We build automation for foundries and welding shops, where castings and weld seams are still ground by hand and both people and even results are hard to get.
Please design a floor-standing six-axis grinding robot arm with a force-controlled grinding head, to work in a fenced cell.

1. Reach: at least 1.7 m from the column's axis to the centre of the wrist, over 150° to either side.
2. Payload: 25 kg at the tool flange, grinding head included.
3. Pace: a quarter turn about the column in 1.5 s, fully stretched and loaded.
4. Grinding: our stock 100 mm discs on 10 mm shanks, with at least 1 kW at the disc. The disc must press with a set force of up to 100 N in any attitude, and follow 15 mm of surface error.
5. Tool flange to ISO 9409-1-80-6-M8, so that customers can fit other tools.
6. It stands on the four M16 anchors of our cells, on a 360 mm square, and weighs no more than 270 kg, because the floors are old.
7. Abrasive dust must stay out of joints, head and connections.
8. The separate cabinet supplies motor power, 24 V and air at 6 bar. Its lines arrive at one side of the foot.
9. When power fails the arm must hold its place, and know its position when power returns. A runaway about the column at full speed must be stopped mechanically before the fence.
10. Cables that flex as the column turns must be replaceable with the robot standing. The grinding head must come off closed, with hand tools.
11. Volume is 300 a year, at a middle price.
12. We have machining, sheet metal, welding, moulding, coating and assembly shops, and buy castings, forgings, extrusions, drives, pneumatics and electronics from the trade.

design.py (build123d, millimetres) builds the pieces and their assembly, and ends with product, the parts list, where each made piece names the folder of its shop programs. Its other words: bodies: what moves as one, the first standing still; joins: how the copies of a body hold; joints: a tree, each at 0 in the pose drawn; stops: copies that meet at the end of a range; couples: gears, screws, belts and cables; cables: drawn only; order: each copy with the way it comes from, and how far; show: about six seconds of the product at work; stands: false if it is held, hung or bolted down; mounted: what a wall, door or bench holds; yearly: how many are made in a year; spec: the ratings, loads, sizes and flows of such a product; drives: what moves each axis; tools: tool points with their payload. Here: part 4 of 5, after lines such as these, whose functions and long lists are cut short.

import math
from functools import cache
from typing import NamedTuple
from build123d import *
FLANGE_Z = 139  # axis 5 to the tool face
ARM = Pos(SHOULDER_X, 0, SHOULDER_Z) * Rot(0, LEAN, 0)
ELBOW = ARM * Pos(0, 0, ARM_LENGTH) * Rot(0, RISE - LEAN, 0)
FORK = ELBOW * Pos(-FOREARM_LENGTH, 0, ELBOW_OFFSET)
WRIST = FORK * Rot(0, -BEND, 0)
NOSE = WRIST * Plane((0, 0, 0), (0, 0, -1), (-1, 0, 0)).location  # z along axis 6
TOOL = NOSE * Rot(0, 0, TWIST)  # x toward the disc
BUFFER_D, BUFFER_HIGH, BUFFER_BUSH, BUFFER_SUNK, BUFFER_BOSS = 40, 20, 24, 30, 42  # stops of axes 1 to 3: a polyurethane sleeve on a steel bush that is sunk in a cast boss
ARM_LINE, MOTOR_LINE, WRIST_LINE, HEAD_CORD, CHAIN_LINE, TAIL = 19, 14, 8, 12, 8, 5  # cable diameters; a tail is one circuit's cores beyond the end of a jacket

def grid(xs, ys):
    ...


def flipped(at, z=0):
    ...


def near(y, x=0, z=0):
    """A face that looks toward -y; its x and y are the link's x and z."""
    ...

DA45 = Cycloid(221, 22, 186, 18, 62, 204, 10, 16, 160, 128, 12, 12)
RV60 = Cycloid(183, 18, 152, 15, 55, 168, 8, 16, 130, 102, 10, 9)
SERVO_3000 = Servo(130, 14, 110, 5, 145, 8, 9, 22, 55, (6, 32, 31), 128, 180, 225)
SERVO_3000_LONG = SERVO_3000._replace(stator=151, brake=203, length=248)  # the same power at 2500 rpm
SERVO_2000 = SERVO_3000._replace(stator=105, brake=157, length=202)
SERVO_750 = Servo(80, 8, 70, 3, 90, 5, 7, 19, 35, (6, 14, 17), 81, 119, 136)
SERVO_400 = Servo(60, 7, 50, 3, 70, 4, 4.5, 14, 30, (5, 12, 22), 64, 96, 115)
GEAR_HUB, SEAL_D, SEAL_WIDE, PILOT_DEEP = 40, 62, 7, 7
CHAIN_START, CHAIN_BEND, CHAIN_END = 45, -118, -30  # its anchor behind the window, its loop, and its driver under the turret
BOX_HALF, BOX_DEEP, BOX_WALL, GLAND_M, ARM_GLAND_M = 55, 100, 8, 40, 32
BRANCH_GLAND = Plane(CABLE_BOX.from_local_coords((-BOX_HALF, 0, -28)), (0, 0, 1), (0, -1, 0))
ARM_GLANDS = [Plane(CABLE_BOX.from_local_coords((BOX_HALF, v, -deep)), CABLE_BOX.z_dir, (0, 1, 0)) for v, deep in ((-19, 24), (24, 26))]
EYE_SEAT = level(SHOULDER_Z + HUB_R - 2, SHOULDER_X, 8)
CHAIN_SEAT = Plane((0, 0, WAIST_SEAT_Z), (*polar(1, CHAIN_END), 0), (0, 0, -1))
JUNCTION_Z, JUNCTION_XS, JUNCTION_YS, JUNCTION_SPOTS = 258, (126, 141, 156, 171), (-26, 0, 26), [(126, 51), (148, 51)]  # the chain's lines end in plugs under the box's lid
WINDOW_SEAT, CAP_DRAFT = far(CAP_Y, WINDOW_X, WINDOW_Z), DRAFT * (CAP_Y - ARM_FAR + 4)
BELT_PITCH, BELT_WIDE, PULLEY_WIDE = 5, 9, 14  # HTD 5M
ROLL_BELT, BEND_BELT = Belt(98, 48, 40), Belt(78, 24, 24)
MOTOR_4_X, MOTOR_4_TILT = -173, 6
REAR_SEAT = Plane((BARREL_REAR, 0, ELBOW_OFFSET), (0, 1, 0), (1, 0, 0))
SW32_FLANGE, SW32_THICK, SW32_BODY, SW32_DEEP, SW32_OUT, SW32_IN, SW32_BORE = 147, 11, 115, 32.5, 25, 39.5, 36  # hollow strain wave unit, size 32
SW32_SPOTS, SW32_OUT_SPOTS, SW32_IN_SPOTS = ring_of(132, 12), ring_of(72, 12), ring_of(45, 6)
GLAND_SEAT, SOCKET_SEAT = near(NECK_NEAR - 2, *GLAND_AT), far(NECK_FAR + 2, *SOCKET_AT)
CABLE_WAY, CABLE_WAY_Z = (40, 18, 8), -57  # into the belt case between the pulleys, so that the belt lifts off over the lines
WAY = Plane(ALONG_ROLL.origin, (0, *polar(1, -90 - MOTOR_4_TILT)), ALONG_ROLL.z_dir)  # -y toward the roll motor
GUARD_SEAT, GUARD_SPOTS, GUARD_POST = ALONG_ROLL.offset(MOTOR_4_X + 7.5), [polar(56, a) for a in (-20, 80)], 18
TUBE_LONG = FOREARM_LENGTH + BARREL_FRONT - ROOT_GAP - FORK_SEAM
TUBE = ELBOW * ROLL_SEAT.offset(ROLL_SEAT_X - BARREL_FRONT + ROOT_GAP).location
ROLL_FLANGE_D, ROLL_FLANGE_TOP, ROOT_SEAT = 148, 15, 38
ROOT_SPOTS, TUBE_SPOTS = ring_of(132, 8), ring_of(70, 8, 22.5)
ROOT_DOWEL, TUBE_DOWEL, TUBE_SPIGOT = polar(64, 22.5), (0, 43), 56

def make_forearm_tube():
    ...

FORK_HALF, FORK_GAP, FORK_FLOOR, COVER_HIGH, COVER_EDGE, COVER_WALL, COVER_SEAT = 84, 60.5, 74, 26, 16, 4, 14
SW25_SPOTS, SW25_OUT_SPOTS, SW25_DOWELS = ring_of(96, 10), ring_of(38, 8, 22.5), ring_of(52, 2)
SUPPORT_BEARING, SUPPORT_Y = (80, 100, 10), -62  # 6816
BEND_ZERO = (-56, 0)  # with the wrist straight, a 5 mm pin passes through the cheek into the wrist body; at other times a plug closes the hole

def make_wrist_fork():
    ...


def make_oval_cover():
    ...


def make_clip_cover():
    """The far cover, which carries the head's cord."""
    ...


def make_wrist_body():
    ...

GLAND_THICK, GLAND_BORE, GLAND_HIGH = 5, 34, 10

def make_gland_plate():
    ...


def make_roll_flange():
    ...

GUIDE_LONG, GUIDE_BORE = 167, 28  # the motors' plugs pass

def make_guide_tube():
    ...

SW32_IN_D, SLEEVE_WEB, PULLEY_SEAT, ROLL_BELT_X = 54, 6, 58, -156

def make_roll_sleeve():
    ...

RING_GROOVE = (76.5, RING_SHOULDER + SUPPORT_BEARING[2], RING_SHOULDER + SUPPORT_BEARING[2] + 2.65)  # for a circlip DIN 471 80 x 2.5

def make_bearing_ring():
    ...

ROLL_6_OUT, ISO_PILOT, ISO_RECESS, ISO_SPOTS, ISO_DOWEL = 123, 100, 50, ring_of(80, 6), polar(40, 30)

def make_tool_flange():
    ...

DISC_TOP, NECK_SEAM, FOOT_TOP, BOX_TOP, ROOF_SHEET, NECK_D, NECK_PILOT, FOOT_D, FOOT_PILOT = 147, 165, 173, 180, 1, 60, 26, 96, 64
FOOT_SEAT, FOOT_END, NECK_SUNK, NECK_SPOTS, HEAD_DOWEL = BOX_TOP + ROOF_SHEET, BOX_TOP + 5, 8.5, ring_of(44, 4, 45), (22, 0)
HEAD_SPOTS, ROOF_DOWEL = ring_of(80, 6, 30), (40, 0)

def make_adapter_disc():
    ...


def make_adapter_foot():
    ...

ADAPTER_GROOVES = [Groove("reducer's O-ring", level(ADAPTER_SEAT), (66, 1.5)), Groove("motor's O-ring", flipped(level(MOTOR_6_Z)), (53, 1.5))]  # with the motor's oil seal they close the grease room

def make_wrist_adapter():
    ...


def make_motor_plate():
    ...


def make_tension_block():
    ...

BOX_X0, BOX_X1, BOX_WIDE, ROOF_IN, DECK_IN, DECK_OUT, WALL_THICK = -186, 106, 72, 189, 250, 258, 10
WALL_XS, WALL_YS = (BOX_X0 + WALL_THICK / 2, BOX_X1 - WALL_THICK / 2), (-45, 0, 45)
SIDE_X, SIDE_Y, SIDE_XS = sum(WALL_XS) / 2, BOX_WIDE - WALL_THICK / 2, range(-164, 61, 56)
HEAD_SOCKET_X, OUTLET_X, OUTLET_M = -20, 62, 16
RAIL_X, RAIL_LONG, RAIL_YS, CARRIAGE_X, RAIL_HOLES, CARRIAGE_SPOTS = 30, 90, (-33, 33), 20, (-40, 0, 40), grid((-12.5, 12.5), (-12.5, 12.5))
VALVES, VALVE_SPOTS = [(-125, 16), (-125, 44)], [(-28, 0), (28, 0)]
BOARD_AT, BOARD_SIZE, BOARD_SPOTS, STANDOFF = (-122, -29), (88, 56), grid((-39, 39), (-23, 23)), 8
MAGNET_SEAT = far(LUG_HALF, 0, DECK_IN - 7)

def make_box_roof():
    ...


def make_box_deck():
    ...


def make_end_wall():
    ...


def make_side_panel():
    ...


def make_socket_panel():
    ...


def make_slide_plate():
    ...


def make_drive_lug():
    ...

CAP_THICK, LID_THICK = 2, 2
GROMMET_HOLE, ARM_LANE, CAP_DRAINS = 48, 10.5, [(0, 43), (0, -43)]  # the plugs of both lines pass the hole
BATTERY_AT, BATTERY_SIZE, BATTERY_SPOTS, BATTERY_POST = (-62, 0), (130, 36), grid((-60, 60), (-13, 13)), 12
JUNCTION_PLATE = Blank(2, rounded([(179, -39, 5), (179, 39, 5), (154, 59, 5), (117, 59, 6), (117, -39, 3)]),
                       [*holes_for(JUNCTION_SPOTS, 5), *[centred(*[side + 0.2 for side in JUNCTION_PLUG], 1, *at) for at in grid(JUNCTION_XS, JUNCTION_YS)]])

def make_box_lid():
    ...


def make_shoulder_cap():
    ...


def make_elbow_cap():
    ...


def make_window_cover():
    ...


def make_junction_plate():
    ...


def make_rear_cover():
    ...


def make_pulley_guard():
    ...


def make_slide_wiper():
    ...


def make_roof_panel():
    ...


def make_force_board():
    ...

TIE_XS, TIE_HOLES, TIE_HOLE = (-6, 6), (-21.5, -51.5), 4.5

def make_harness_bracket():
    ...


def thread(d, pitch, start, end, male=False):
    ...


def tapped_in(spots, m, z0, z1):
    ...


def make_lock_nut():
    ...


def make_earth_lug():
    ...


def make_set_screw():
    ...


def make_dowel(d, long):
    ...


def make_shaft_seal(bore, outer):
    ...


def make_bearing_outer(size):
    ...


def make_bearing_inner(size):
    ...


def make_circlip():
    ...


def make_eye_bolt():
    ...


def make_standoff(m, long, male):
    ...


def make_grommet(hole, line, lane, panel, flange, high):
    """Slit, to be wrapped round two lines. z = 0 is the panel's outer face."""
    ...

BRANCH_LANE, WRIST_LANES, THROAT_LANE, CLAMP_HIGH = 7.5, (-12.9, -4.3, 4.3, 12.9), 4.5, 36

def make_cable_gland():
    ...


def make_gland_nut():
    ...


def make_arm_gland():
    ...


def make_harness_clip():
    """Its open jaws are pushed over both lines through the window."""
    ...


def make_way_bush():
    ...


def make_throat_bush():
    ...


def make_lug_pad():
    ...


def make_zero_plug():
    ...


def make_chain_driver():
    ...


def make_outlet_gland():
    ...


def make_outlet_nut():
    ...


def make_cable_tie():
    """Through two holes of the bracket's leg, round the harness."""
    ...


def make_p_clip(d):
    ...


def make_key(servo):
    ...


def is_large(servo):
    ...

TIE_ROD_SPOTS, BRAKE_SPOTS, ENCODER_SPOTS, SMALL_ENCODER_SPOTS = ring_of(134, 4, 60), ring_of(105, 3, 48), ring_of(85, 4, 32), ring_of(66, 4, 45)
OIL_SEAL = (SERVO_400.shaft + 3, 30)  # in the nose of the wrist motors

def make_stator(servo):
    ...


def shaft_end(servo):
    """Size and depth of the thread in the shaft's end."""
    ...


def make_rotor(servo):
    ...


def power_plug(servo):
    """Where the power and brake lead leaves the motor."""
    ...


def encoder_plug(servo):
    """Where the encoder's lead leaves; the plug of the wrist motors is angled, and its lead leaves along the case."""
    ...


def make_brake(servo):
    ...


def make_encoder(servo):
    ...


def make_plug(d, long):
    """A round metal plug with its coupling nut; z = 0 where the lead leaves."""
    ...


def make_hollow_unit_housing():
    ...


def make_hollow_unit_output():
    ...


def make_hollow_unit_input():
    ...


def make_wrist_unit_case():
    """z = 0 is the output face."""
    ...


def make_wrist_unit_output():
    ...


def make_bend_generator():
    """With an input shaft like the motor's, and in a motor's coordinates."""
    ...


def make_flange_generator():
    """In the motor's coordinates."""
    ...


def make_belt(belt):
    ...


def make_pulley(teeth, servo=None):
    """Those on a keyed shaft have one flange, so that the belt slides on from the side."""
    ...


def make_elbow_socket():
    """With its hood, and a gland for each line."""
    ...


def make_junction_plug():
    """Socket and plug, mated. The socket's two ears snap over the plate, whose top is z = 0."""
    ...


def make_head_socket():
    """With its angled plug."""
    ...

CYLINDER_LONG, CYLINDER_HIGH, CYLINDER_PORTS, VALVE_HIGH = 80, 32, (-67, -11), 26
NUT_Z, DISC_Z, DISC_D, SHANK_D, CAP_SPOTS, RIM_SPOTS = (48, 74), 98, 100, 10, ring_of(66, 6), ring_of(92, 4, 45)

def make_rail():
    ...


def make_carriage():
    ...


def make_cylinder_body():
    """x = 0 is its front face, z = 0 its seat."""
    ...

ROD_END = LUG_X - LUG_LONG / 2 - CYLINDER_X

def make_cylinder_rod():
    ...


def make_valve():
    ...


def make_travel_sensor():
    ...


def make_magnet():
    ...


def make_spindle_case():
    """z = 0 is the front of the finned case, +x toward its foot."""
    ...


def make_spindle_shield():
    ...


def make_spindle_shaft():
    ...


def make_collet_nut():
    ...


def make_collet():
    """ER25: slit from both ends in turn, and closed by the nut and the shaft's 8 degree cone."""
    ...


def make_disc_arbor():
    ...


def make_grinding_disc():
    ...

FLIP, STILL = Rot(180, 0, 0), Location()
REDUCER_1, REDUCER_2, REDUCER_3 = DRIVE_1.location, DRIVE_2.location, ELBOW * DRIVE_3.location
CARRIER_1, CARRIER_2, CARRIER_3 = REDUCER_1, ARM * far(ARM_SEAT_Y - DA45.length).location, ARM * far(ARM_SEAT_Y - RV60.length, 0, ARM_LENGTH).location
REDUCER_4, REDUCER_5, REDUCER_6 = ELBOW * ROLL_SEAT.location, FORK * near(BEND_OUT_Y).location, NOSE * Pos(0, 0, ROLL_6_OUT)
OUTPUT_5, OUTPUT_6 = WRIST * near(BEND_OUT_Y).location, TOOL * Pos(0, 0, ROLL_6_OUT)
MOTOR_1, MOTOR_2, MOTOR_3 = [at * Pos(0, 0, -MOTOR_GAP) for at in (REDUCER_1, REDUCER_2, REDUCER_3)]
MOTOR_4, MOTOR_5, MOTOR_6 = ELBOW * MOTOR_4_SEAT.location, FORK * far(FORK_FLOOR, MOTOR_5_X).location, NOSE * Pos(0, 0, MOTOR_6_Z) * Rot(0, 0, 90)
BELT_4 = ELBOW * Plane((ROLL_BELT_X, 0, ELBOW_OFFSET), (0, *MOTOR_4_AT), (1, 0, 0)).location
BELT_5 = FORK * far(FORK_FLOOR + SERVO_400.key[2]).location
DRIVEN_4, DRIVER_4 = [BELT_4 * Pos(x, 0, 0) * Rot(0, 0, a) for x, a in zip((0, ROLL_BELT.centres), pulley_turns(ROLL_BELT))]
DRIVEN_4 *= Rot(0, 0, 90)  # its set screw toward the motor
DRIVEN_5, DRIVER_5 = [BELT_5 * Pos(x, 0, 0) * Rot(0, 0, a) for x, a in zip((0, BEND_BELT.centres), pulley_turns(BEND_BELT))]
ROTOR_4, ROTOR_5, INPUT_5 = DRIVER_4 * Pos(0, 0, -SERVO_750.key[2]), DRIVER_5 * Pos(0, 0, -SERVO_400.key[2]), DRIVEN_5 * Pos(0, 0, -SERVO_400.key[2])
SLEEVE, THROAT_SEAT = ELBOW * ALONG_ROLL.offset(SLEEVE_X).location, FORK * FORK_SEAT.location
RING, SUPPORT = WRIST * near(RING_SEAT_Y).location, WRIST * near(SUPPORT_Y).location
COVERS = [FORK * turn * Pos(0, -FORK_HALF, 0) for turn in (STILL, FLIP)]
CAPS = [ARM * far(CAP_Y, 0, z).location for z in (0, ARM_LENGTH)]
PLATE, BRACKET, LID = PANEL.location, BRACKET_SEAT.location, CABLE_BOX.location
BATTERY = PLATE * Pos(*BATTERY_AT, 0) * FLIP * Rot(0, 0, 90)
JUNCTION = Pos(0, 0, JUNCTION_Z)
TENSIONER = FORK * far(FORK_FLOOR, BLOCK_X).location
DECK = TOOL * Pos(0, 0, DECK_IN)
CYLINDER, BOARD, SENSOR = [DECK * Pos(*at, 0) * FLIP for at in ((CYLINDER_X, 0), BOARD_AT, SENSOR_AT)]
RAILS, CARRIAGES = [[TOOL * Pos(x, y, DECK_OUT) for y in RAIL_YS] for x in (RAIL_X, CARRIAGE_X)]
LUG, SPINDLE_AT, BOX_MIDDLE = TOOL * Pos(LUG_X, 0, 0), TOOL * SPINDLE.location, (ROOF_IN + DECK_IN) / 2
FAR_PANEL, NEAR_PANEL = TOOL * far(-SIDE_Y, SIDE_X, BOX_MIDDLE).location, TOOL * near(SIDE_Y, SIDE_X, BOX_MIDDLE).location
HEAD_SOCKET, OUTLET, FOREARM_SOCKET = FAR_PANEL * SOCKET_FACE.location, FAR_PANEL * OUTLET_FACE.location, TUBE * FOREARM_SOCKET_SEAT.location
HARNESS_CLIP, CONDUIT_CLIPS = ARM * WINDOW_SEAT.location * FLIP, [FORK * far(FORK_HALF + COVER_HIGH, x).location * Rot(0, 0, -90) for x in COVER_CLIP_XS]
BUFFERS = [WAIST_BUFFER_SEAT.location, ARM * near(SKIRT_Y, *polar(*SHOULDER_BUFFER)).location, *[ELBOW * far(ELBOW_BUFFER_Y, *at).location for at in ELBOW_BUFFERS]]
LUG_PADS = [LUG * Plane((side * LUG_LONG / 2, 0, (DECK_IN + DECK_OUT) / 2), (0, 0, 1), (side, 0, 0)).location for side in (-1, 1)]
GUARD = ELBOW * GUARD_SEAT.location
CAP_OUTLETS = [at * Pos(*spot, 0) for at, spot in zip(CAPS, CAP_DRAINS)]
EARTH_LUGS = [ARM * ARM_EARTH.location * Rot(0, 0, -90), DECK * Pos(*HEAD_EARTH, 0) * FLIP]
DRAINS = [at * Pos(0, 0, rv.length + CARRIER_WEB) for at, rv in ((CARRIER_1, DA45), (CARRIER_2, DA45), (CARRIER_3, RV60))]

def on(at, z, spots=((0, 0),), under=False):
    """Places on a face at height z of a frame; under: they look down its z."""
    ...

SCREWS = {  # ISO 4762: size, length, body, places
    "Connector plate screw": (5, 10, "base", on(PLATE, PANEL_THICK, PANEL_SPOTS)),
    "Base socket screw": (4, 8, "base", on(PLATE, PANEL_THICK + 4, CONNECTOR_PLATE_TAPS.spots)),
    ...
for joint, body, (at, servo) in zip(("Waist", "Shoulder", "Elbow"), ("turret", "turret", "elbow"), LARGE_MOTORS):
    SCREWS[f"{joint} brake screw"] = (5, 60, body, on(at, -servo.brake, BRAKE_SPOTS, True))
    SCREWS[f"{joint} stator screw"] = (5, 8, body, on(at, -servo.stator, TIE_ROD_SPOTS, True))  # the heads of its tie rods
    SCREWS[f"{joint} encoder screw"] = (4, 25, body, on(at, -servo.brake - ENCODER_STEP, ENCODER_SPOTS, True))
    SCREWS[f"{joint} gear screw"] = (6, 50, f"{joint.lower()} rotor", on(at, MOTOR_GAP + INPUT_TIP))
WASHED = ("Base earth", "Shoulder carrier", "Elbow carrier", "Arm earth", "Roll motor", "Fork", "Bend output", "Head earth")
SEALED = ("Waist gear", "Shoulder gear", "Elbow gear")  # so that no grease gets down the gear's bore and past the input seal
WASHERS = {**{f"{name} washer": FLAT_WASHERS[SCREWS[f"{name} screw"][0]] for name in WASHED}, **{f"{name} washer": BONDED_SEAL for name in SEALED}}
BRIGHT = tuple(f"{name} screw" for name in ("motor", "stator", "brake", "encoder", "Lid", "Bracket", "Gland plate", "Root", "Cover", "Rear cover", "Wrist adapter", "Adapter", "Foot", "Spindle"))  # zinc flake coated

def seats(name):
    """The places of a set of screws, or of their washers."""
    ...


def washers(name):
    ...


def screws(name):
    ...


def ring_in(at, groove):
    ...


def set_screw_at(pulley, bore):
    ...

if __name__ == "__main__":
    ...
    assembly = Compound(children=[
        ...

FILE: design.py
        MOTOR_2 * make_encoder(SERVO_3000_LONG),  # Shoulder encoder-1
        MOTOR_2 * power_plug(SERVO_3000_LONG).location * make_plug(22, 24),  # Shoulder power plug-1
        MOTOR_2 * encoder_plug(SERVO_3000_LONG).location * make_plug(18, 18),  # Shoulder encoder plug-1
        MOTOR_3 * make_stator(SERVO_2000),  # Elbow stator-1
        MOTOR_3 * make_rotor(SERVO_2000),  # Elbow rotor-1
        MOTOR_3 * make_brake(SERVO_2000),  # Elbow brake-1
        MOTOR_3 * make_encoder(SERVO_2000),  # Elbow encoder-1
        MOTOR_3 * power_plug(SERVO_2000).location * make_plug(22, 24),  # Elbow power plug-1
        MOTOR_3 * encoder_plug(SERVO_2000).location * make_plug(18, 18),  # Elbow encoder plug-1
        # fittings of turret, arm and elbow
        LID * make_box_lid(),  # Box lid-1
        Rot(0, 0, CHAIN_END) * make_chain_driver(),  # Chain driver-1
        BRANCH_GLAND.location * make_cable_gland(),  # Cable gland-1
        flipped(BRANCH_GLAND, -BOX_WALL).location * make_gland_nut(),  # Gland nut-1
        JUNCTION * Pos(0, 0, -JUNCTION_PLATE.thick) * make_junction_plate(),  # Junction plate-1
        *[at * make_junction_plug() for at in on(JUNCTION, 0, grid(JUNCTION_XS, JUNCTION_YS))],  # Junction plug
        *[at.location * make_arm_gland() for at in ARM_GLANDS],  # Arm gland
        BRACKET * make_harness_bracket(),  # Harness bracket-1
        *[BRACKET * Pos(x, 0, 0) * make_cable_tie() for x in TIE_XS],  # Cable tie
        EYE_SEAT.location * make_eye_bolt(),  # Eye bolt-1
        CAPS[0] * make_shoulder_cap(),  # Shoulder cap-1
        CAPS[1] * make_elbow_cap(),  # Elbow cap-1
        *[at * Pos(0, 0, CAP_THICK) * make_grommet(GROMMET_HOLE, ARM_LINE, ARM_LANE, CAP_THICK, GROMMET_HOLE + 6, 10) for at in CAPS],  # Arm grommet
        ARM * WINDOW_SEAT.location * make_window_cover(),  # Window cover-1
        HARNESS_CLIP * make_harness_clip(),  # Harness clip-1
        *[at * make_earth_lug() for at in EARTH_LUGS],  # Earth lug
        ELBOW * GLAND_SEAT.location * make_gland_plate(),  # Gland plate-1
        ELBOW * GLAND_SEAT.offset(GLAND_HIGH).location * Rot(0, 0, 90) * make_grommet(GLAND_BORE, MOTOR_LINE, BRANCH_LANE, GLAND_HIGH, 38, 2),  # Gland bush-1
        ELBOW * SOCKET_SEAT.location * make_elbow_socket(),  # Elbow socket-1
        ELBOW * REAR_SEAT.location * make_rear_cover(),  # Rear cover-1
        ELBOW * WAY.location * Pos(0, CABLE_WAY_Z, MOTOR_4_X - 6.5) * make_way_bush(),  # Way bush-1
        *[at * make_standoff(4, GUARD_POST, True) for at in on(GUARD, 0, GUARD_SPOTS)],  # Guard post
        GUARD * Pos(0, 0, GUARD_POST) * make_pulley_guard(),  # Pulley guard-1
        # axis 4
        MOTOR_4 * make_stator(SERVO_750),  # Roll stator-1
        ROTOR_4 * make_rotor(SERVO_750),  # Roll rotor-1
        MOTOR_4 * make_brake(SERVO_750),  # Roll brake-1
        MOTOR_4 * make_encoder(SERVO_750),  # Roll encoder-1
        ROTOR_4 * make_key(SERVO_750),  # Roll key-1
        DRIVER_4 * make_pulley(ROLL_BELT.driver, SERVO_750),  # Roll motor pulley-1
        DRIVEN_4 * make_pulley(ROLL_BELT.driven),  # Roll pulley-1
        BELT_4 * make_belt(ROLL_BELT),  # Roll belt-1
        SLEEVE * make_roll_sleeve(),  # Roll sleeve-1
        REDUCER_4 * make_hollow_unit_housing(),  # Roll reducer housing-1
        REDUCER_4 * make_hollow_unit_output(),  # Roll reducer output-1
        REDUCER_4 * make_hollow_unit_input(),  # Roll wave generator-1
        TUBE * make_roll_flange(),  # Roll flange-1
        TUBE * Pos(0, 0, ROLL_FLANGE_TOP) * make_guide_tube(),  # Guide tube-1
        TUBE * make_forearm_tube(),  # Forearm tube-1
        *[TUBE * Pos(*at, z - 8) * make_dowel(6, 16) for at, z in ((ROOT_DOWEL, ROLL_FLANGE_TOP), (TUBE_DOWEL, TUBE_LONG))],  # Forearm dowel
        THROAT_SEAT * Pos(0, 0, -6) * Rot(0, 0, 90) * make_throat_bush(),  # Throat bush-1
        FOREARM_SOCKET * make_head_socket(),  # Forearm socket-1
        *[at * make_p_clip(HEAD_CORD) for at in CONDUIT_CLIPS],  # Conduit clip
        *[at * Pos(0, 0, -COVER_WALL) * FLIP * make_lock_nut() for at in CONDUIT_CLIPS],  # Clip nut
        # axes 5 and 6
        FORK * make_wrist_fork(),  # Wrist fork-1
        COVERS[0] * make_oval_cover(),  # Oval cover-1
        COVERS[1] * make_clip_cover(),  # Clip cover-1
        MOTOR_5 * make_motor_plate(),  # Motor plate-1
        TENSIONER * make_tension_block(),  # Tension block-1
        *[at * make_stator(SERVO_400) for at in (MOTOR_5, MOTOR_6)],  # Wrist stator
        *[at * make_rotor(SERVO_400) for at in (ROTOR_5, MOTOR_6)],  # Wrist rotor
        *[at * make_brake(SERVO_400) for at in (MOTOR_5, MOTOR_6)],  # Wrist brake
        *[at * make_encoder(SERVO_400) for at in (MOTOR_5, MOTOR_6)],  # Wrist encoder
        *[at * Pos(0, 0, SERVO_400.pilot_high - SEAL_WIDE) * make_shaft_seal(*OIL_SEAL) for at in (MOTOR_5, MOTOR_6)],  # Wrist oil seal
        *[at * make_key(SERVO_400) for at in (ROTOR_5, INPUT_5, MOTOR_6)],  # Wrist key
        *[at * make_pulley(BEND_BELT.driver, SERVO_400) for at in (DRIVER_5, DRIVEN_5 * FLIP)],  # Bend pulley
        *[set_screw_at(*each) * make_set_screw() for each in ((DRIVER_4, SERVO_750.shaft), (DRIVER_5, SERVO_400.shaft), (DRIVEN_5, SERVO_400.shaft), (DRIVEN_4, PULLEY_SEAT + 0.09))],  # Set screw
        BELT_5 * make_belt(BEND_BELT),  # Bend belt-1
        REDUCER_5 * make_wrist_unit_case(),  # Bend reducer case-1
        OUTPUT_5 * make_wrist_unit_output(),  # Bend reducer output-1
        *[at * make_dowel(6, 16) for at in on(OUTPUT_5, -8, SW25_DOWELS)],  # Bend dowel
        INPUT_5 * make_bend_generator(),  # Bend wave generator-1
        WRIST * make_wrist_body(),  # Wrist body-1
        RING * make_bearing_ring(),  # Bearing ring-1
        SUPPORT * make_bearing_outer(SUPPORT_BEARING),  # Support bearing outer ring-1
        SUPPORT * make_bearing_inner(SUPPORT_BEARING),  # Support bearing inner ring-1
        RING * Pos(0, 0, RING_GROOVE[1]) * make_circlip(),  # Circlip-1
        FORK * near(-FORK_FLOOR, *BEND_ZERO).location * make_zero_plug(),  # Zero plug-1
        NOSE * make_wrist_adapter(),  # Wrist adapter-1
        ring_in(NOSE, ADAPTER_GROOVES[0]),  # Flange reducer ring-1
        ring_in(NOSE, ADAPTER_GROOVES[1]),  # Flange motor ring-1
        REDUCER_6 * make_wrist_unit_case(),  # Flange reducer case-1
        OUTPUT_6 * make_wrist_unit_output(),  # Flange reducer output-1
        MOTOR_6 * make_flange_generator(),  # Flange wave generator-1
        TOOL * make_tool_flange(),  # Tool flange-1
        # grinding head
        TOOL * Pos(*ISO_DOWEL, FLANGE_Z - 8) * make_dowel(8, 16),  # Tool dowel-1
        TOOL * make_adapter_disc(),  # Adapter disc-1
        TOOL * make_adapter_foot(),  # Adapter foot-1
        *[TOOL * Pos(*at, z - 8) * make_dowel(8, 16) for at, z in ((HEAD_DOWEL, NECK_SEAM), (ROOF_DOWEL, FOOT_SEAT))],  # Head dowel

        TOOL * Pos(0, 0, BOX_TOP) * make_roof_panel(),  # Roof panel-1
        TOOL * make_box_roof(),  # Box roof-1
        TOOL * make_box_deck(),  # Box deck-1
        *[TOOL * Plane((x, 0, BOX_MIDDLE), (0, 1, 0), (SIDE_X - x, 0, 0)).location * make_end_wall() for x in WALL_XS],  # End wall
        NEAR_PANEL * make_side_panel(),  # Side panel-1
        FAR_PANEL * make_socket_panel(),  # Socket panel-1
        HEAD_SOCKET * make_head_socket(),  # Head socket-1
        *[at * make_outlet_gland() for at in (OUTLET, *[at * Pos(0, 0, CAP_THICK) for at in CAP_OUTLETS])],  # Outlet gland
        *[at * FLIP * make_outlet_nut() for at in CAP_OUTLETS],  # Outlet nut
        *[at * make_rail() for at in RAILS],  # Guide rail
        *[at * make_carriage() for at in CARRIAGES],  # Guide carriage
        CYLINDER * make_cylinder_body(),  # Cylinder body-1
        CYLINDER * make_cylinder_rod(),  # Cylinder rod-1
        *[at * make_valve() for at in on(DECK, 0, VALVES, True)],  # Pressure valve
        SENSOR * make_travel_sensor(),  # Travel sensor-1
        *[at * make_standoff(3, STANDOFF, True) for at in on(BOARD, 0, BOARD_SPOTS)],  # Board post
        BOARD * Pos(0, 0, STANDOFF) * make_force_board(),  # Force board-1
        TOOL * make_slide_plate(),  # Slide plate-1
        LUG * make_drive_lug(),  # Drive lug-1
        *[at * make_lug_pad() for at in LUG_PADS],  # Lug pad
        TOOL * Pos(0, 0, DECK_OUT) * make_slide_wiper(),  # Slide wiper-1
        LUG * MAGNET_SEAT.offset(-2).location * make_magnet(),  # Sensor magnet-1
        SPINDLE_AT * make_spindle_case(),  # Spindle case-1
        SPINDLE_AT * make_spindle_shield(),  # Spindle shield-1
        SPINDLE_AT * make_spindle_shaft(),  # Spindle shaft-1
        SPINDLE_AT * make_collet(),  # Collet-1
        SPINDLE_AT * make_collet_nut(),  # Collet nut-1
        SPINDLE_AT * make_disc_arbor(),  # Disc arbor-1
        SPINDLE_AT * make_grinding_disc(),  # Grinding disc-1
        # screws and their washers
        *screws("Connector plate screw"),  # Connector plate screw
        *screws("Base socket screw"),  # Base socket screw
        *screws("Base earth screw"),  # Base earth screw
        *screws("Battery post screw"),  # Battery post screw
        *screws("Battery board screw"),  # Battery board screw
        *screws("Waist carrier screw"),  # Waist carrier screw
        *screws("Waist case screw"),  # Waist case screw
        *screws("Shoulder case screw"),  # Shoulder case screw
        *screws("Waist motor screw"),  # Waist motor screw
        *screws("Shoulder motor screw"),  # Shoulder motor screw
        *screws("Lid screw"),  # Lid screw
        *screws("Trough screw"),  # Trough screw
        *screws("Anchor screw"),  # Anchor screw
        *screws("Junction screw"),  # Junction screw
        *screws("Chain screw"),  # Chain screw
        *screws("Waist buffer screw"),  # Waist buffer screw
        *screws("Shoulder buffer screw"),  # Shoulder buffer screw
        *screws("Elbow buffer screw"),  # Elbow buffer screw
        *screws("Guard screw"),  # Guard screw
        *screws("Bracket screw"),  # Bracket screw
        *screws("Shoulder carrier screw"),  # Shoulder carrier screw
        *screws("Elbow carrier screw"),  # Elbow carrier screw
        *screws("Arm cap screw"),  # Arm cap screw
        *screws("Window screw"),  # Window screw
        *screws("Harness clip screw"),  # Harness clip screw
        *screws("Arm earth screw"),  # Arm earth screw
        *screws("Elbow case screw"),  # Elbow case screw
        *screws("Elbow motor screw"),  # Elbow motor screw
        *screws("Roll reducer screw"),  # Roll reducer screw
        *screws("Roll motor screw"),  # Roll motor screw
        *screws("Rear cover screw"),  # Rear cover screw
        *screws("Gland plate screw"),  # Gland plate screw
        *screws("Elbow socket screw"),  # Elbow socket screw
        *screws("Roll encoder screw"),  # Roll encoder screw
        *screws("Sleeve screw"),  # Sleeve screw
        *screws("Roll flange screw"),  # Roll flange screw
        *screws("Guide tube screw"),  # Guide tube screw
        *screws("Root screw"),  # Root screw
        *screws("Fork screw"),  # Fork screw
        *screws("Forearm socket screw"),  # Forearm socket screw
        *screws("Clip screw"),  # Clip screw
        *screws("Bend reducer screw"),  # Bend reducer screw
        *screws("Bend motor screw"),  # Bend motor screw
        *screws("Motor plate screw"),  # Motor plate screw
        *screws("Tension block screw"),  # Tension block screw
        *screws("Tension screw"),  # Tension screw
        *screws("Cover screw"),  # Cover screw
        *screws("Bend output screw"),  # Bend output screw
        *screws("Bearing ring screw"),  # Bearing ring screw
        *screws("Flange motor screw"),  # Flange motor screw
        *screws("Flange reducer screw"),  # Flange reducer screw
        *screws("Wrist adapter screw"),  # Wrist adapter screw
        *screws("Generator screw"),  # Generator screw
        *screws("Tool flange screw"),  # Tool flange screw
        *screws("Adapter screw"),  # Adapter screw
        *screws("Neck screw"),  # Neck screw
        *screws("Foot screw"),  # Foot screw
        *screws("Roof screw"),  # Roof screw
        *screws("Deck screw"),  # Deck screw
        *screws("Rail screw"),  # Rail screw
        *screws("Cylinder screw"),  # Cylinder screw
        *screws("Valve screw"),  # Valve screw
        *screws("Sensor screw"),  # Sensor screw
        *screws("Force board screw"),  # Force board screw
        *screws("Head socket screw"),  # Head socket screw
        *screws("Head earth screw"),  # Head earth screw
        *screws("Carriage screw"),  # Carriage screw
        *screws("Lug screw"),  # Lug screw
        *screws("Rod screw"),  # Rod screw
        *screws("Spindle screw"),  # Spindle screw
        *screws("Shield screw"),  # Shield screw
        *screws("Shield rim screw"),  # Shield rim screw
        *screws("Waist brake screw"),  # Waist brake screw
        *screws("Waist stator screw"),  # Waist stator screw
        *screws("Waist encoder screw"),  # Waist encoder screw
        *screws("Waist gear screw"),  # Waist gear screw
        *screws("Shoulder brake screw"),  # Shoulder brake screw
        *screws("Shoulder stator screw"),  # Shoulder stator screw
        *screws("Shoulder encoder screw"),  # Shoulder encoder screw
        *screws("Shoulder gear screw"),  # Shoulder gear screw
        *screws("Elbow brake screw"),  # Elbow brake screw
        *screws("Elbow stator screw"),  # Elbow stator screw
        *screws("Elbow encoder screw"),  # Elbow encoder screw
        *screws("Elbow gear screw"),  # Elbow gear screw
        *washers("Base earth washer"),  # Base earth washer
        *washers("Shoulder carrier washer"),  # Shoulder carrier washer
        *washers("Elbow carrier washer"),  # Elbow carrier washer
        *washers("Arm earth washer"),  # Arm earth washer
        *washers("Roll motor washer"),  # Roll motor washer
        *washers("Fork washer"),  # Fork washer
        *washers("Bend output washer"),  # Bend output washer
        *washers("Head earth washer"),  # Head earth washer
        *washers("Waist gear washer"),  # Waist gear washer
        *washers("Shoulder gear washer"),  # Shoulder gear washer
        *washers("Elbow gear washer"),  # Elbow gear washer
    ])


# ---------------------------------------------------------------- product
def point(at, x=0, y=0, z=0):
    return [round(v, 3) for v in (at * Pos(x, y, z)).position]


def way(at, x=0, y=0, z=1):
    return [round(v, 6) for v in (at * Pos(x, y, z)).position - at.position]


def each(name, *numbers):
    return [f"{name}-{k}" for k in numbers or range(1, len(seats(name)) + 1)]


def one(*names, k=1):
    return [f"{name}-{k}" for name in names]


def made(name, material, finish):
    return {name: {"folder": name.lower().replace(" ", "_"), "material": material, "finish": finish}}


def bought(name, material, finish, grams, threads=()):
    return {"bought": name, "material": material, "finish": finish, "grams": grams, **({"threads": list(threads)} if threads else {})}


def servo_pieces(prefix, name, servo, grams, finish):
    m, deep = shaft_end(servo)
    rear = tapped_in(ENCODER_SPOTS, 4, -servo.brake, 12 - servo.brake) if is_large(servo) else tapped_in(SMALL_ENCODER_SPOTS * (servo == SERVO_750), 3, -servo.brake, 8 - servo.brake)
    plugs = {f"{prefix} {kind} plug": bought(name, "brass", "nickel", g) for kind, g in (("power", 60), ("encoder", 35)) if is_large(servo)}
    seal = {f"{prefix} oil seal": bought(name, "rubber FKM", "black rubber", 6)} if servo == SERVO_400 else {}
    return {
        f"{prefix} stator": bought(name, "electrical steel, copper and aluminium", finish, grams[0], tapped_in((TIE_ROD_SPOTS + BRAKE_SPOTS) * is_large(servo), 5, -servo.stator, 11 - servo.stator)),
        f"{prefix} rotor": bought(name, "steel and magnets", "bright steel", grams[1], tapped_in([(0, 0)], m, servo.shaft_long, servo.shaft_long - deep)),
        f"{prefix} brake": bought(name, "steel and copper", BLACK, grams[2], rear),
        f"{prefix} encoder": bought(name, "aluminium", BLACK, grams[3]),
        **plugs, **seal}


def cycloid_pieces(prefix, name, rv, grams):
    return {
        f"{prefix} reducer case": bought(name, "alloy steel", "blackened steel", grams[0]),
        f"{prefix} reducer carrier": bought(name, "alloy steel", "grey steel", grams[1], tapped_in(rv.out_spots, rv.out_m, rv.length, rv.length - 21)),
        f"{prefix} main bearing": bought(name, "bearing steel", "ground steel", grams[2]),
        f"{prefix} output seal": bought(name, "rubber NBR", "black rubber", 50),
        f"{prefix} input gear": bought(name, "case-hardened steel", "ground steel", 480)}


def wrist_unit_pieces(prefix, name):
    return {
        f"{prefix} reducer case": bought(name, "alloy steel", "blackened steel", 850),
        f"{prefix} reducer output": bought(name, "bearing steel", "bright steel", 420, tapped_in(SW25_OUT_SPOTS, 6, 0, -12)),
        f"{prefix} wave generator": bought(name, "bearing steel", "bright steel", 260)}


def bearing_pieces(prefix, name, grams):
    return {f"{prefix} bearing {ring} ring": bought(name, "bearing steel", "ground steel", grams / 2) for ring in ("outer", "inner")}


def pulley_piece(teeth, bore, grams, flanges="one flange"):
    r = teeth * BELT_PITCH / (2 * math.pi)
    return bought(f"timing pulley HTD 5M, {teeth} teeth, 9 mm belt, {flanges}, bore {bore}", "aluminium", "aluminium", grams, [thread(4, 0.7, (3 - r, 0, 0), (-bore / 2, 0, 0))])


BLACK, GREY, DARK, SLATE = "#17171a paint", "#a6a7a9 paint", "#47474b paint", "#44525c paint"
CAST = "aluminium A356"  # A356-T6: solution treated, quenched and aged before it is milled
BAR, SHEET, ALU_SHEET = "aluminium 6061-T6", "steel DC01", "aluminium 5052-H32"
RATIOS = {"waist": 161, "shoulder": 161, "elbow": 121, "roll": 80, "bend": 100, "flange": 80}
ROLL_UNIT = "strain wave reducer size 32 with a hollow shaft of 36 mm bore in two ball bearings, and a crossed roller output, ratio 80, 118 N m"
GUIDE = "profile rail and carriage miniature 15, long, 90 long, with end seals, 6.37 kN"
AIR_CYLINDER = "low-friction air cylinder 25 x 30, double-acting, free mount, with push-in elbows, 295 N at 6 bar"
SPINDLE_UNIT = "servo spindle motor 220 V 1.3 kW, 3.9 N m, 6000 rpm, encoder, finned case, ER25 collet"
ABRASIVE = "grinding disc 100 x 4 with a depressed centre, on a 10 mm arbor, 13000 rpm"
PIECES = {
    **made("Base", "ductile iron", BLACK), **made("Turret", "ductile iron", BLACK), **made("Lower arm", CAST, GREY), **made("Elbow housing", CAST, GREY),
    **made("Forearm tube", CAST, GREY), **made("Wrist fork", CAST, GREY), **made("Oval cover", CAST, GREY), **made("Wrist body", CAST, GREY),
    **made("Connector plate", "mild steel S235", BLACK), **made("Box lid", SHEET, BLACK), **made("Harness bracket", SHEET, BLACK),
    **made("Shoulder cap", ALU_SHEET, GREY), **made("Elbow cap", ALU_SHEET, GREY), **made("Window cover", ALU_SHEET, GREY), **made("Rear cover", ALU_SHEET, BLACK),
    **made("Gland plate", BAR, BLACK), **made("Roll flange", BAR, "aluminium"), **made("Guide tube", BAR, "aluminium"),
    **made("Roll sleeve", "steel C45", "blackened steel"), **made("Bearing ring", "steel C45", "blackened steel"), **made("Tool flange", "steel C45", "blackened steel"),
    **made("Motor plate", BAR, "aluminium"), **made("Tension block", BAR, "aluminium"), **made("Wrist adapter", BAR, BLACK),
    **made("Adapter disc", BAR, "aluminium"), **made("Adapter foot", BAR, "aluminium"), **made("Box roof", BAR, "aluminium"), **made("Box deck", BAR, "aluminium"),
    **made("End wall", BAR, DARK), **made("Roof panel", ALU_SHEET, DARK), **made("Side panel", BAR, SLATE), **made("Socket panel", BAR, SLATE),
    **made("Slide plate", BAR, "aluminium"), **made("Drive lug", BAR, "aluminium"), **made("Battery board", "FR4", "green plastic"), **made("Force board", "FR4", "green plastic"),
    **made("Clip cover", CAST, GREY), **made("Pulley guard", ALU_SHEET, "aluminium"), **made("Slide wiper", "felt", "black felt"),
    **made("Buffer bush", "alloy steel 42CrMo4", "blackened steel"), **made("Junction plate", SHEET, BLACK),  # the bush is turned from bar that is sold quenched and tempered
    **servo_pieces("Waist", "AC servo motor 130 frame, 380 V 3 kW, 9.55 N m, 4500 rpm, 24 V brake, 23-bit absolute encoder, with plugs", SERVO_3000, (6600, 2400, 2100, 400), BLACK),
    **servo_pieces("Shoulder", "AC servo motor 130 frame, 380 V 3 kW, 11.5 N m, 4000 rpm, 24 V brake, 23-bit absolute encoder, with plugs", SERVO_3000_LONG, (8000, 2900, 2100, 400), BLACK),
    **servo_pieces("Elbow", "AC servo motor 130 frame, 380 V 2 kW, 6.37 N m, 4500 rpm, 24 V brake, 23-bit absolute encoder, with plugs", SERVO_2000, (4800, 1900, 2100, 400), BLACK),
    **servo_pieces("Roll", "AC servo motor 80 frame, 220 V 750 W, 2.39 N m, 5000 rpm, 24 V brake, 23-bit absolute encoder", SERVO_750, (1650, 600, 700, 120), "aluminium"),
    **servo_pieces("Wrist", "AC servo motor 60 frame, 220 V 400 W, 1.27 N m, 5000 rpm, 24 V brake, 23-bit absolute encoder, with oil seal", SERVO_400, (850, 330, 400, 80), "aluminium"),
    **cycloid_pieces("Large", "cycloidal reducer, high-torque size DA45, 221 flange, 161 to 1, 1750 N m, 3180 N m peak, with main bearings and input gear", DA45, (4700, 7900, 600)),
    **cycloid_pieces("Elbow", "cycloidal reducer RV-60N, 121 to 1, 600 N m, with main bearings and input gear", RV60, (3100, 4900, 420)),
    "Roll reducer housing": bought(ROLL_UNIT, "alloy steel", "grey steel", 3060),
    "Roll reducer output": bought(ROLL_UNIT, "bearing steel", "bright steel", 900, tapped_in(SW32_OUT_SPOTS, 5, SW32_OUT, SW32_OUT - 9)),
    "Roll wave generator": bought(ROLL_UNIT, "alloy steel", "bright steel", 400, tapped_in(SW32_IN_SPOTS, 4, -SW32_IN, 8 - SW32_IN)),
    **wrist_unit_pieces("Bend", "strain wave reducer, high-torque unit 25 with input shaft, 100 to 1, 87 N m, crossed roller output"),
    **wrist_unit_pieces("Flange", "strain wave reducer, high-torque unit 25, 80 to 1, 82 N m, crossed roller output"),
    **bearing_pieces("Support", "thin section ball bearing 6816-2RS C3, 80 x 100 x 10", 150),
    "Roll motor pulley": pulley_piece(ROLL_BELT.driver, SERVO_750.shaft, 100),
    "Roll pulley": pulley_piece(ROLL_BELT.driven, PULLEY_SEAT, 62, "two flanges"),
    "Bend pulley": pulley_piece(BEND_BELT.driver, SERVO_400.shaft, 34),
    "Roll belt": bought("timing belt HTD 5M, 9 wide, endless, 490 long, 98 teeth", "rubber", "black rubber", 17),
    "Bend belt": bought("timing belt HTD 5M, 9 wide, endless, 390 long, 78 teeth", "rubber", "black rubber", 14),
    "Gear key": bought("parallel key DIN6885 A 6 x 6 x 32", "steel C45", "bright steel", 9),
    "Roll key": bought("parallel key DIN6885 A 6 x 6 x 14", "steel C45", "bright steel", 4),
    "Wrist key": bought("parallel key DIN6885 A 5 x 5 x 12", "steel C45", "bright steel", 2),
    "Set screw": {"bought": "ISO4026 M4x6"},
    "Carrier dowel": {"bought": "ISO2338 8x20"}, "Forearm dowel": {"bought": "ISO2338 6x16"}, "Tool dowel": {"bought": "ISO2338 8x16"}, "Head dowel": {"bought": "ISO2338 8x16"}, "Bend dowel": {"bought": "ISO2338 6x16"},
    "Large case ring": {"bought": "ORING 180x3"}, "Elbow case ring": {"bought": "ORING 146x3"}, "Carrier ring": {"bought": "ORING 40x3"},
    **{f"Flange {name} ring": {"bought": "ORING {}x{}".format(*groove.ring)} for name, groove in zip(("reducer", "motor"), ADAPTER_GROOVES)},
    "Input seal": bought("rotary shaft seal 40 x 62 x 7, type A, FKM", "rubber FKM", "black rubber", 27),
    "Circlip": {**bought("shaft circlip DIN 471 80 x 2.5", "spring steel", "blackened steel", 27), "flexible": True},
    "Drain elbow": bought("swivel elbow push-in fitting M10x1, 8 mm tube", "brass", "nickel", 20, [thread(10, 1, (0, 0, 0), (0, 0, -7), True)]),
    "Drain ring": bought("flat sealing ring DIN 7603 10 x 14 x 1, copper, for M10", "copper", "copper", 0.6),
    "Drain fitting": bought("straight push-in fitting M10x1, 8 mm tube", "brass", "nickel", 14, [thread(10, 1, (0, 0, 0), (0, 0, -7), True)]),
    "Drain cap": bought("push-in blanking cap, 8 mm tube", "PBT", "black plastic", 4),
    "Grease nipple": bought("cone grease nipple with an M10x1 thread", "steel", "zinc steel", 6, [thread(10, 1, (0, 0, 0), (0, 0, -5.5), True)]),
    "Eye bolt": bought("eye bolt DIN580 M10, 230 kg, steel C15E, zinc-plated", "forged steel C15E", "zinc steel", 93, [thread(10, 1.5, (0, 0, 0), (0, 0, -17), True)]),  # for the turret; the whole robot is lifted by its pads
    "Cable gland": bought("split cable gland M40 x 1.5, long thread, with an insert for two 14 mm cables", "PA6", "black plastic", 38, [thread(GLAND_M, 1.5, (0, 0, 0), (0, 0, -15), True)]),
    "Gland nut": bought("split lock nut M40 x 1.5", "PA6", "black plastic", 6, [thread(GLAND_M, 1.5, (0, 0, 0), (0, 0, 6))]),
    "Arm gland": bought("split cable gland M32 x 1.5 for a plugged 19 mm cable", "PA6", "black plastic", 24, [thread(ARM_GLAND_M, 1.5, (0, 0, 0), (0, 0, -9), True)]),
    "Chain trough": bought("circular energy chain, 340 degrees, self-supporting, bend radius 86, in its guide trough", "PA6-GF30", "black plastic", 900),
    "Chain anchor": bought("fixed end bracket with strain relief for a circular energy chain", "PA6-GF30", "black plastic", 30),
    "Junction plug": bought("keyed, latching wire-to-wire connector, snaps into a panel: 6 poles 600 V 25 A, 12 poles 250 V 9 A or a 4 mm air coupling, as its line needs", "PA6 V0", "black plastic", 9),
    "Chain driver": bought("driver bracket with strain relief for a circular energy chain", "PA6-GF30", "black plastic", 40),
    "Waist seal": bought("axial lip seal 380 x 390 x 6", "rubber NBR", "black rubber", 32),
    "Buffer sleeve": bought("polyurethane bush 40 x 24 x 17.5, 95 Shore A", "TPU", "black rubber", 17),
    "Zero plug": bought("sealing plug with a head, for a 5 mm hole", "rubber NBR", "black rubber", 0.4),
    "Lug pad": bought("self-adhesive polyurethane bumper 16 x 7 x 6, 90 Shore A", "TPU", "black rubber", 0.8),
    "Way bush": bought("slit clamping insert 40 x 18 for four 8 mm cables", "rubber NBR", "black rubber", 7),
    "Throat bush": bought("slit clamping insert 44 round for two 8 mm cables", "rubber NBR", "black rubber", 17),
    "Guard post": bought("hexagon standoff M4 x 18, male and female", "brass", "nickel", 5, [thread(4, 0.7, (0, 0, 0), (0, 0, -6), True), *tapped_in([(0, 0)], 4, GUARD_POST, 2)]),
    "Cable tie": bought("cable tie 3 x 140", "PA6", "black plastic", 0.5),
    "Conduit clip": bought("cushioned clip for a 12 mm cord", "steel", "black rubber", 8),
    "Harness clip": bought("push-on twin clip for two 19 mm cables, with an M5 insert", "PA6", "black plastic", 26, tapped_in([(0, 0)], 5, 0, 10)),
    "Clip nut": {"bought": "ISO7040 M5"},
    "Earth lug": bought("insulated ring terminal M5", "copper", "#d8c020 plastic", 1.5),
    "Arm grommet": bought("slit grommet for two 19 mm cables, groove 48 x 2", "rubber", "black rubber", 27),
    "Gland bush": bought("slit grommet for two 14 mm cables, groove 34 x 10", "rubber", "black rubber", 11),
    "Outlet gland": bought("cable gland M16 x 1.5 for 4.5 to 10 mm", "PA6", "black plastic", 6, [thread(OUTLET_M, 1.5, (0, 0, 0), (0, 0, -8), True)]),
    "Outlet nut": bought("lock nut M16 x 1.5", "PA6", "black plastic", 1.3, [thread(OUTLET_M, 1.5, (0, 0, 0), (0, 0, 5))]),
    "Base socket": bought("heavy-duty keyed bulkhead connector size 24B, six modules: 400 V 40 A and 16 A, or signal and air", "aluminium", "grey paint", 340),
    "Elbow socket": bought("heavy-duty keyed bulkhead connector size 24B with a two-entry hood, six modules: 400 V 40 A and 16 A, signal and air", "aluminium", BLACK, 720),
    "Head socket": bought("keyed hybrid bulkhead connector, pins, with angled plug, 250 V 16 A, signal and air inserts", "aluminium", "nickel", 90),
    "Forearm socket": bought("keyed hybrid bulkhead connector, sockets, with angled plug, 250 V 16 A, signal and air inserts", "aluminium", "nickel", 90),
    "Battery post": bought("hexagon standoff M4 x 12, tapped through", "brass", "nickel", 3, tapped_in([(0, 0)], 4, 0, BATTERY_POST)),
    "Board post": bought("hexagon standoff M3 x 8, male and female", "brass", "nickel", 2, [thread(3, 0.5, (0, 0, 0), (0, 0, -6), True), *tapped_in([(0, 0)], 3, STANDOFF, 2)]),
    "Guide rail": bought(GUIDE, "bearing steel", "ground steel", 95),
    "Guide carriage": bought(GUIDE, "bearing steel", "ground steel", 92, tapped_in(CARRIAGE_SPOTS, 3, 16, 11.5)),
    "Cylinder body": bought(AIR_CYLINDER, "aluminium", "aluminium", 200),
    "Cylinder rod": bought(AIR_CYLINDER, "stainless steel", "chrome", 50, [thread(6, 1, (ROD_END, 0, CYLINDER_HIGH / 2), (ROD_END - 13, 0, CYLINDER_HIGH / 2))]),
    "Pressure valve": bought("proportional pressure valve with pressure sensor, 0 to 6 bar, 24 V 3 W, 4 mm push-in ports", "aluminium", "black plastic", 100),
    "Travel sensor": bought("magnetic linear position sensor, 25 mm, 5 V", "PA6", "black plastic", 15),
    "Sensor magnet": {"bought": "MAGNET 4x2"},
    "Spindle case": bought(SPINDLE_UNIT, "aluminium, electrical steel and copper", "#a09a8e paint", 4700, tapped_in(RIM_SPOTS, 4, 0, -11)),
    "Spindle shield": bought(SPINDLE_UNIT, "aluminium", "aluminium", 450, tapped_in(CAP_SPOTS, 4, 23, 11)),
    "Spindle shaft": bought(SPINDLE_UNIT, "steel and magnets", "bright steel", 2200),
    "Collet": bought(SPINDLE_UNIT, "spring steel", "ground steel", 55),
    "Collet nut": bought(SPINDLE_UNIT, "steel", "blackened steel", 190),
    "Disc arbor": bought(ABRASIVE, "steel", "bright steel", 45),
    "Grinding disc": bought(ABRASIVE, "bonded abrasive", "#141414 plastic", 70),
    **{name: {"bought": f"ISO4762 M{m}x{long}", **({"finish": "zinc steel"} if name.endswith(BRIGHT) else {})} for name, (m, long, _, _) in SCREWS.items()},
    **{f"{name} washer": {"bought": f"ISO7089 M{SCREWS[name + ' screw'][0]}"} for name in WASHED},
    **{f"{name} washer": bought("bonded seal M6, 6.7 x 11 x 1, nitrile, 400 bar", "steel", "zinc steel", 0.4) for name in SEALED},  # ring and lip drawn as one
}


def motor_case(prefix, k=1):
    return one(*[f"{prefix} {part}" for part in ("stator", "brake", "encoder", "oil seal", "power plug", "encoder plug") if f"{prefix} {part}" in PIECES], k=k)


def cycloid_case(prefix, k=1):
    return one(f"{prefix} reducer case", f"{prefix} output seal", k=k) + each(f"{prefix} main bearing", 2 * k - 1, 2 * k)


JUNCTION_PLUGS = each("Junction plug", *range(1, len(JUNCTION_XS) * len(JUNCTION_YS) + 1))
DRAIN_ENDS = ["Drain fitting-1", "Drain elbow-1", "Drain elbow-2"]


def carrier_fittings(k):
    return one("Carrier ring", "Carrier dowel", "Drain ring", k=k) + [DRAIN_ENDS[k - 1]]


def buffer(k):
    return one("Buffer bush", "Buffer sleeve", k=k)


BODIES = {
    "base": one("Base", "Connector plate", "Battery board", "Large reducer carrier", "Drain cap", "Chain trough", "Chain anchor", "Waist seal") + each("Base socket", 1, 2) + each("Battery post", 1, 2, 3, 4) + carrier_fittings(1),
    "turret": one("Turret", "Box lid", "Chain driver", "Cable gland", "Gland nut", "Junction plate", "Harness bracket", "Eye bolt") + JUNCTION_PLUGS + buffer(1) + motor_case("Waist") + motor_case("Shoulder") + [
        copy for k in (1, 2) for copy in cycloid_case("Large", k) + one("Large case ring", "Input seal", "Grease nipple", "Arm gland", "Cable tie", k=k)],
    "lower arm": one("Lower arm", "Shoulder cap", "Elbow cap", "Window cover", "Harness clip", "Earth lug", "Elbow reducer carrier")
    + ["Large reducer carrier-2"] + each("Arm grommet", 1, 2) + carrier_fittings(2) + carrier_fittings(3) + buffer(2) + each("Outlet gland", 2, 3) + each("Outlet nut", 1, 2) + each("Drain cap", 2, 3),
    "elbow": one("Elbow housing", "Elbow case ring", "Gland plate", "Gland bush", "Elbow socket", "Rear cover", "Roll belt", "Roll reducer housing")
    + motor_case("Elbow") + cycloid_case("Elbow") + motor_case("Roll") + one("Input seal", "Grease nipple", k=3) + buffer(3) + buffer(4) + one("Way bush", "Pulley guard") + each("Guard post", 1, 2),
    "forearm": one("Roll reducer output", "Roll flange", "Guide tube", "Forearm tube", "Wrist fork", "Motor plate", "Tension block", "Bend belt", "Bend reducer case", "Support bearing outer ring")
    + motor_case("Wrist") + each("Forearm dowel", 1, 2) + one("Oval cover", "Clip cover", "Throat bush", "Zero plug", "Forearm socket") + each("Conduit clip", 1, 2) + each("Clip nut", 1, 2),
    "wrist": one("Wrist body", "Bend reducer output", "Bearing ring", "Support bearing inner ring", "Circlip", "Wrist adapter", "Flange reducer case", "Flange reducer ring", "Flange motor ring")
    + motor_case("Wrist", 2) + each("Bend dowel", 1, 2),
    "tool": one("Flange reducer output", "Tool flange", "Tool dowel", "Adapter disc", "Adapter foot", "Head dowel", "Roof panel", "Box roof", "Box deck", "Side panel", "Socket panel", "Head socket", "Outlet gland", "Cylinder body", "Travel sensor", "Force board")
    + each("End wall", 1, 2) + each("Guide rail", 1, 2) + each("Pressure valve", 1, 2) + each("Board post", 1, 2, 3, 4) + ["Earth lug-2", "Head dowel-2"],
    "slide": one("Slide plate", "Drive lug", "Sensor magnet", "Cylinder rod", "Spindle case", "Spindle shield", "Slide wiper") + each("Guide carriage", 1, 2) + each("Lug pad", 1, 2),
    "spindle": one("Spindle shaft", "Collet", "Collet nut", "Disc arbor", "Grinding disc"),
    "waist rotor": one("Waist rotor", "Large input gear", "Gear key"),
    "shoulder rotor": ["Shoulder rotor-1", "Large input gear-2", "Gear key-2"],
    "elbow rotor": one("Elbow rotor", "Elbow input gear") + ["Gear key-3"],
    "roll rotor": one("Roll rotor", "Roll key", "Roll motor pulley", "Set screw"),
    "roll input": one("Roll wave generator", "Roll sleeve", "Roll pulley") + ["Set screw-4"],
    "bend rotor": one("Wrist rotor", "Wrist key", "Bend pulley") + ["Set screw-2"],
    "bend input": ["Bend wave generator-1", "Wrist key-2", "Bend pulley-2", "Set screw-3"],
    "flange rotor": ["Wrist rotor-2", "Flange wave generator-1", "Wrist key-3"],
}
for name, (_, _, body, _) in SCREWS.items():
    BODIES[body] += each(name) + each(name.replace("screw", "washer")) * (name.replace("screw", "washer") in WASHERS)


def hinge(name, parent, child, at, span=None):
    return {"name": name, "type": "hinge", "on": parent, "moves": child, "at": point(at), "axis": way(at), **({"range": span} if span else {})}


def geared(follower, joint, sign, between):
    return {"follows": follower, "drive": joint, "ratio": sign * RATIOS[joint], "between": between, "unit": True}


def drive(joint, prefix, k, rated, peak, speed):
    return {"joint": joint, "by": one(f"{prefix} stator", f"{prefix} rotor", k=k), "rated": rated, "peak": peak, "speed": speed, "brake": True}


# ---------------------------------------------------------------- order of assembly
def put(copies, at=STILL, travel=60, x=0, y=0, z=None):
    """The copies come in along z of a frame, or along the direction given."""
    return {"put": [copies] if isinstance(copies, str) else copies, "from": way(at, x, y, int(not (x or y)) if z is None else z), "travel": travel}


def first(*copies):
    return {"put": list(copies)}


def fasten(name, *numbers):
    _, long, _, places = SCREWS[name]
    return put(each(name, *numbers), places[numbers[0] - 1 if numbers else 0], long + 5)


def washed(name):
    """Washers, and then their screws."""
    return put(each(f"{name} washer"), seats(f"{name} washer")[0], 10), fasten(f"{name} screw")


def drain(k):
    return put(f"Drain ring-{k}", DRAINS[k - 1], 10), put(DRAIN_ENDS[k - 1], DRAINS[k - 1], 15)


def group(name, *moves):
    return {"group": name, "steps": list(moves)}


def fitted(copy, how):
    return {"put": [copy], "in_place": how}


def buffer_steps(k):
    at = BUFFERS[k - 1]
    return group(f"buffer {k}", first(f"Buffer bush-{k}"), put(f"Buffer sleeve-{k}", at, 55, z=-1)), put(f"@buffer {k}", at, BUFFER_SUNK + 10)


def cycloid_steps(joint, prefix, k, n, at, motor):
    """Seal, reducer and motor of one of the three main axes, on their housing."""
    return [
        put(f"Input seal-{n}", motor, 30, z=-1), put(f"Grease nipple-{n}", motor, 20, z=-1),
        group(f"{joint} reducer", first(*cycloid_case(prefix, k), f"{prefix} reducer carrier-{k}"), fitted(f"{prefix} case ring-{k}", "opened"), put(f"Carrier ring-{n}", at, 10), put(f"Carrier dowel-{n}", at, 20)),
        put(f"@{joint} reducer", at, 80), fasten(f"{joint} case screw"),
        group(f"{joint} motor", first(*motor_case(joint), f"{joint} rotor-1"), fasten(f"{joint} stator screw"), fasten(f"{joint} brake screw"), fasten(f"{joint} encoder screw"),
              put(f"Gear key-{n}", motor, 15, x=1), put(f"{prefix} input gear-{k}", motor, 60), *washed(f"{joint} gear")),
        put(f"@{joint} motor", motor, 260, z=-1), fasten(f"{joint} motor screw")]


# Motors and spindle come with their own stator, brake, encoder and shield screws in; these have steps here
# "wound": each endless belt goes behind the outer flange of its driven pulley and slides onto the motor's from the side; "opened": the O-rings are stretched on
# The base stands on trestles until its drain is in. Covers and plates are bedded in liquid gasket, which is not drawn
# The waist's harness is the chain with its twelve lines, from the base sockets to the junction. It is changed on the standing robot: the plugs are drawn
# and unclipped under the box's lid; with the waist at 120 degrees the screws of anchor and driver are both behind the window, and the chain slides out through it
ORDER = [
    first("Base-1"), put("Chain trough-1", travel=200), fasten("Trough screw"), put("Chain anchor-1", travel=200), fasten("Anchor screw"), put("Waist seal-1", travel=15),
    group("turret", first("Turret-1"), *cycloid_steps("Waist", "Large", 1, 1, REDUCER_1, MOTOR_1), *cycloid_steps("Shoulder", "Large", 2, 2, REDUCER_2, MOTOR_2), put("Eye bolt-1", travel=25),
          *buffer_steps(1), fasten("Waist buffer screw"), put("Junction plate-1", CHAIN_SEAT.location, 60), fasten("Junction screw"), put(JUNCTION_PLUGS, CHAIN_SEAT.location, 80),
          put("Chain driver-1", CHAIN_SEAT.location, 50), fasten("Chain screw")),
    put("@turret", travel=60), fasten("Waist carrier screw"), *drain(1), put("Drain cap-1", STILL, 20, y=1),
    group("arm", first("Lower arm-1"), *buffer_steps(2), fasten("Shoulder buffer screw")),
    put("@arm", CARRIER_2, 60), *washed("Shoulder carrier"), *drain(2),
    group(
        "elbow", first("Elbow housing-1"), *cycloid_steps("Elbow", "Elbow", 1, 3, REDUCER_3, MOTOR_3),
        *buffer_steps(3), *buffer_steps(4), fasten("Elbow buffer screw"),
        group("roll reducer", first(*one("Roll reducer housing", "Roll reducer output", "Roll wave generator")), put("Roll sleeve-1", SLEEVE, 20), fasten("Sleeve screw")),
        put("@roll reducer", REDUCER_4, 170), fasten("Roll reducer screw"),
        put("Roll pulley-1", SLEEVE, 40), put("Set screw-4", DRIVEN_4, 15, x=-1),
        group("roll motor", first(*motor_case("Roll"), "Roll rotor-1"), fasten("Roll encoder screw"), put("Roll key-1", ROTOR_4, 15, x=1), put("Roll motor pulley-1", ROTOR_4, 40), put("Set screw-1", DRIVER_4, 30, x=-1)),
        put("@roll motor", MOTOR_4, 170, z=-1), fitted("Roll belt-1", "wound"), *washed("Roll motor"),
        put("Roll flange-1", TUBE, 20), fasten("Roll flange screw"), put("Guide tube-1", TUBE, GUIDE_LONG + 10), fasten("Guide tube screw"), put("Forearm dowel-1", TUBE, 20),
        put(each("Guard post", 1, 2), GUARD, 15), put("Pulley guard-1", GUARD, 20), fasten("Guard screw")),
    put("@elbow", CARRIER_3, 60, z=-1), *washed("Elbow carrier"), *drain(3),
    group("forearm", first("Wrist fork-1"), put("Forearm dowel-2", TUBE, 20, z=-1), put("Forearm tube-1", TUBE, 30, z=-1), put(each("Fork washer"), TUBE, 10, z=-1), fasten("Fork screw")),
    put("@forearm", TUBE, 40),
    *[{"put": each("Root screw", k), "path": [way(TUBE, z=50), way(TUBE, x, y, 0)]} for k, (x, y) in enumerate(ROOT_SPOTS, 1)],
    # the wrist's lines are pulled in from the elbow, plugs first, through the pulley guard and the open throat; its slit bush is then closed round them and pushed in from the empty fork
    {"put": ["Throat bush-1"], "path": [way(FORK, -70, 0, 0), way(FORK, 0, -120, 0)]},
    group("bend reducer", first(*one("Bend reducer case", "Bend reducer output", "Bend wave generator")), put(each("Bend dowel", 1, 2), OUTPUT_5, 20)),
    put("Wrist body-1", FORK, 160, x=-1), put("@bend reducer", BELT_5), fasten("Bend reducer screw"), *washed("Bend output"),
    put("Bearing ring-1", RING, 50), fasten("Bearing ring screw"), put(one("Support bearing outer ring", "Support bearing inner ring"), RING, 30), put("Circlip-1", RING, 20), put("Zero plug-1", RING, 25),
    put("Wrist key-2", INPUT_5, 12, x=1), put("Bend pulley-2", BELT_5, 25), put("Set screw-3", DRIVEN_5, 20, x=-1),

    group("bend motor", first(*motor_case("Wrist"), "Wrist rotor-1"), put("Motor plate-1", MOTOR_5, 40), fasten("Bend motor screw"),
          put("Wrist key-1", ROTOR_5, 12, x=1), put("Bend pulley-1", BELT_5, 25), put("Set screw-2", DRIVER_5, 20, x=-1)),
    put("@bend motor", MOTOR_5, 140), fitted("Bend belt-1", "wound"), put("Tension block-1", TENSIONER, 30), fasten("Tension block screw"), fasten("Tension screw"), fasten("Motor plate screw"),
    group(
        "axis 6", first("Wrist adapter-1"), put("Flange reducer ring-1", NOSE, 40), put("Flange motor ring-1", NOSE, 10, z=-1), put(one("Flange reducer case", "Flange reducer output"), NOSE), fasten("Flange reducer screw"),
        group("flange motor", first(*motor_case("Wrist", 2), "Wrist rotor-2"), put("Wrist key-3", MOTOR_6, 12, x=1), put("Flange wave generator-1", NOSE, 30), fasten("Generator screw")),
        put("@flange motor", NOSE, 50, z=-1), fasten("Flange motor screw"), put("Tool flange-1", TOOL, 20), fasten("Tool flange screw"), put("Tool dowel-1", TOOL, 20)),
    put("@axis 6", NOSE, 140), fasten("Wrist adapter screw"),
    # the other lines are pulled in, plugs first and one after the other, through the gland holes and both caps; then the split glands and slit grommets are closed round them
    group("connector plate", first("Connector plate-1"), put(each("Base socket", 1, 2), PLATE, 30), fasten("Base socket screw"),
          put(each("Battery post", 1, 2, 3, 4), BATTERY, 15), fasten("Battery post screw"), put("Battery board-1", BATTERY, 25), fasten("Battery board screw")),
    put("@connector plate", PLATE, 40), fasten("Connector plate screw"), *washed("Base earth"),
    put("Cable gland-1", BRANCH_GLAND.location, 20), {"put": ["Gland nut-1"], "path": [[0, 12, 0], way(LID, z=60)]}, put(each("Arm gland", 1, 2), ARM_GLANDS[0].location, 20),
    put("Box lid-1", LID), fasten("Lid screw"),
    put("Harness bracket-1", BRACKET, 30), fasten("Bracket screw"), fitted("Cable tie-1", "tied"), fitted("Cable tie-2", "tied"),
    put("Earth lug-1", EARTH_LUGS[0], 20), *washed("Arm earth"),
    group("window", first("Window cover-1"), put("Harness clip-1", HARNESS_CLIP, 20), fasten("Harness clip screw")), put("@window", CAPS[0], 50), fasten("Window screw"),
    *[group(cap, first(f"{cap}-1"), put(f"Outlet gland-{k + 1}", CAPS[0], 15), put(f"Outlet nut-{k}", CAPS[0], 10, z=-1)) for k, cap in enumerate(("Shoulder cap", "Elbow cap"), 1)],
    put("@Shoulder cap", CAPS[0], 20), put("@Elbow cap", CAPS[0], 20), fasten("Arm cap screw"), put(each("Arm grommet", 1, 2), CAPS[0], 15), put(each("Drain cap", 2, 3), CAPS[0], 20),
    group("gland", first("Gland plate-1"), put("Gland bush-1", STILL, 20, y=-1)), put("@gland", STILL, 20, y=-1), fasten("Gland plate screw"),
    put("Elbow socket-1", STILL, 25, y=1), fasten("Elbow socket screw"),
    put("Way bush-1", GUARD, 50),
    put("Rear cover-1", SLEEVE, 20), fasten("Rear cover screw"), put("Forearm socket-1", FOREARM_SOCKET, 25), fasten("Forearm socket screw"),
    group("far cover", first("Clip cover-1"), put(each("Conduit clip", 1, 2), STILL, 20, y=1), fasten("Clip screw"), put(each("Clip nut", 1, 2), STILL, 20, y=-1)),
    put("Oval cover-1", STILL, 40, y=-1), fasten("Cover screw", *range(1, 7)), put("@far cover", STILL, 40, y=1), fasten("Cover screw", *range(7, 13)),
    put("Adapter disc-1", TOOL, 20), fasten("Adapter screw"),
    group("foot", first("Adapter foot-1"), put("Head dowel-1", BOARD, 15), put("Head dowel-2", TOOL, 15)), put("@foot", TOOL, 20), fasten("Neck screw"),
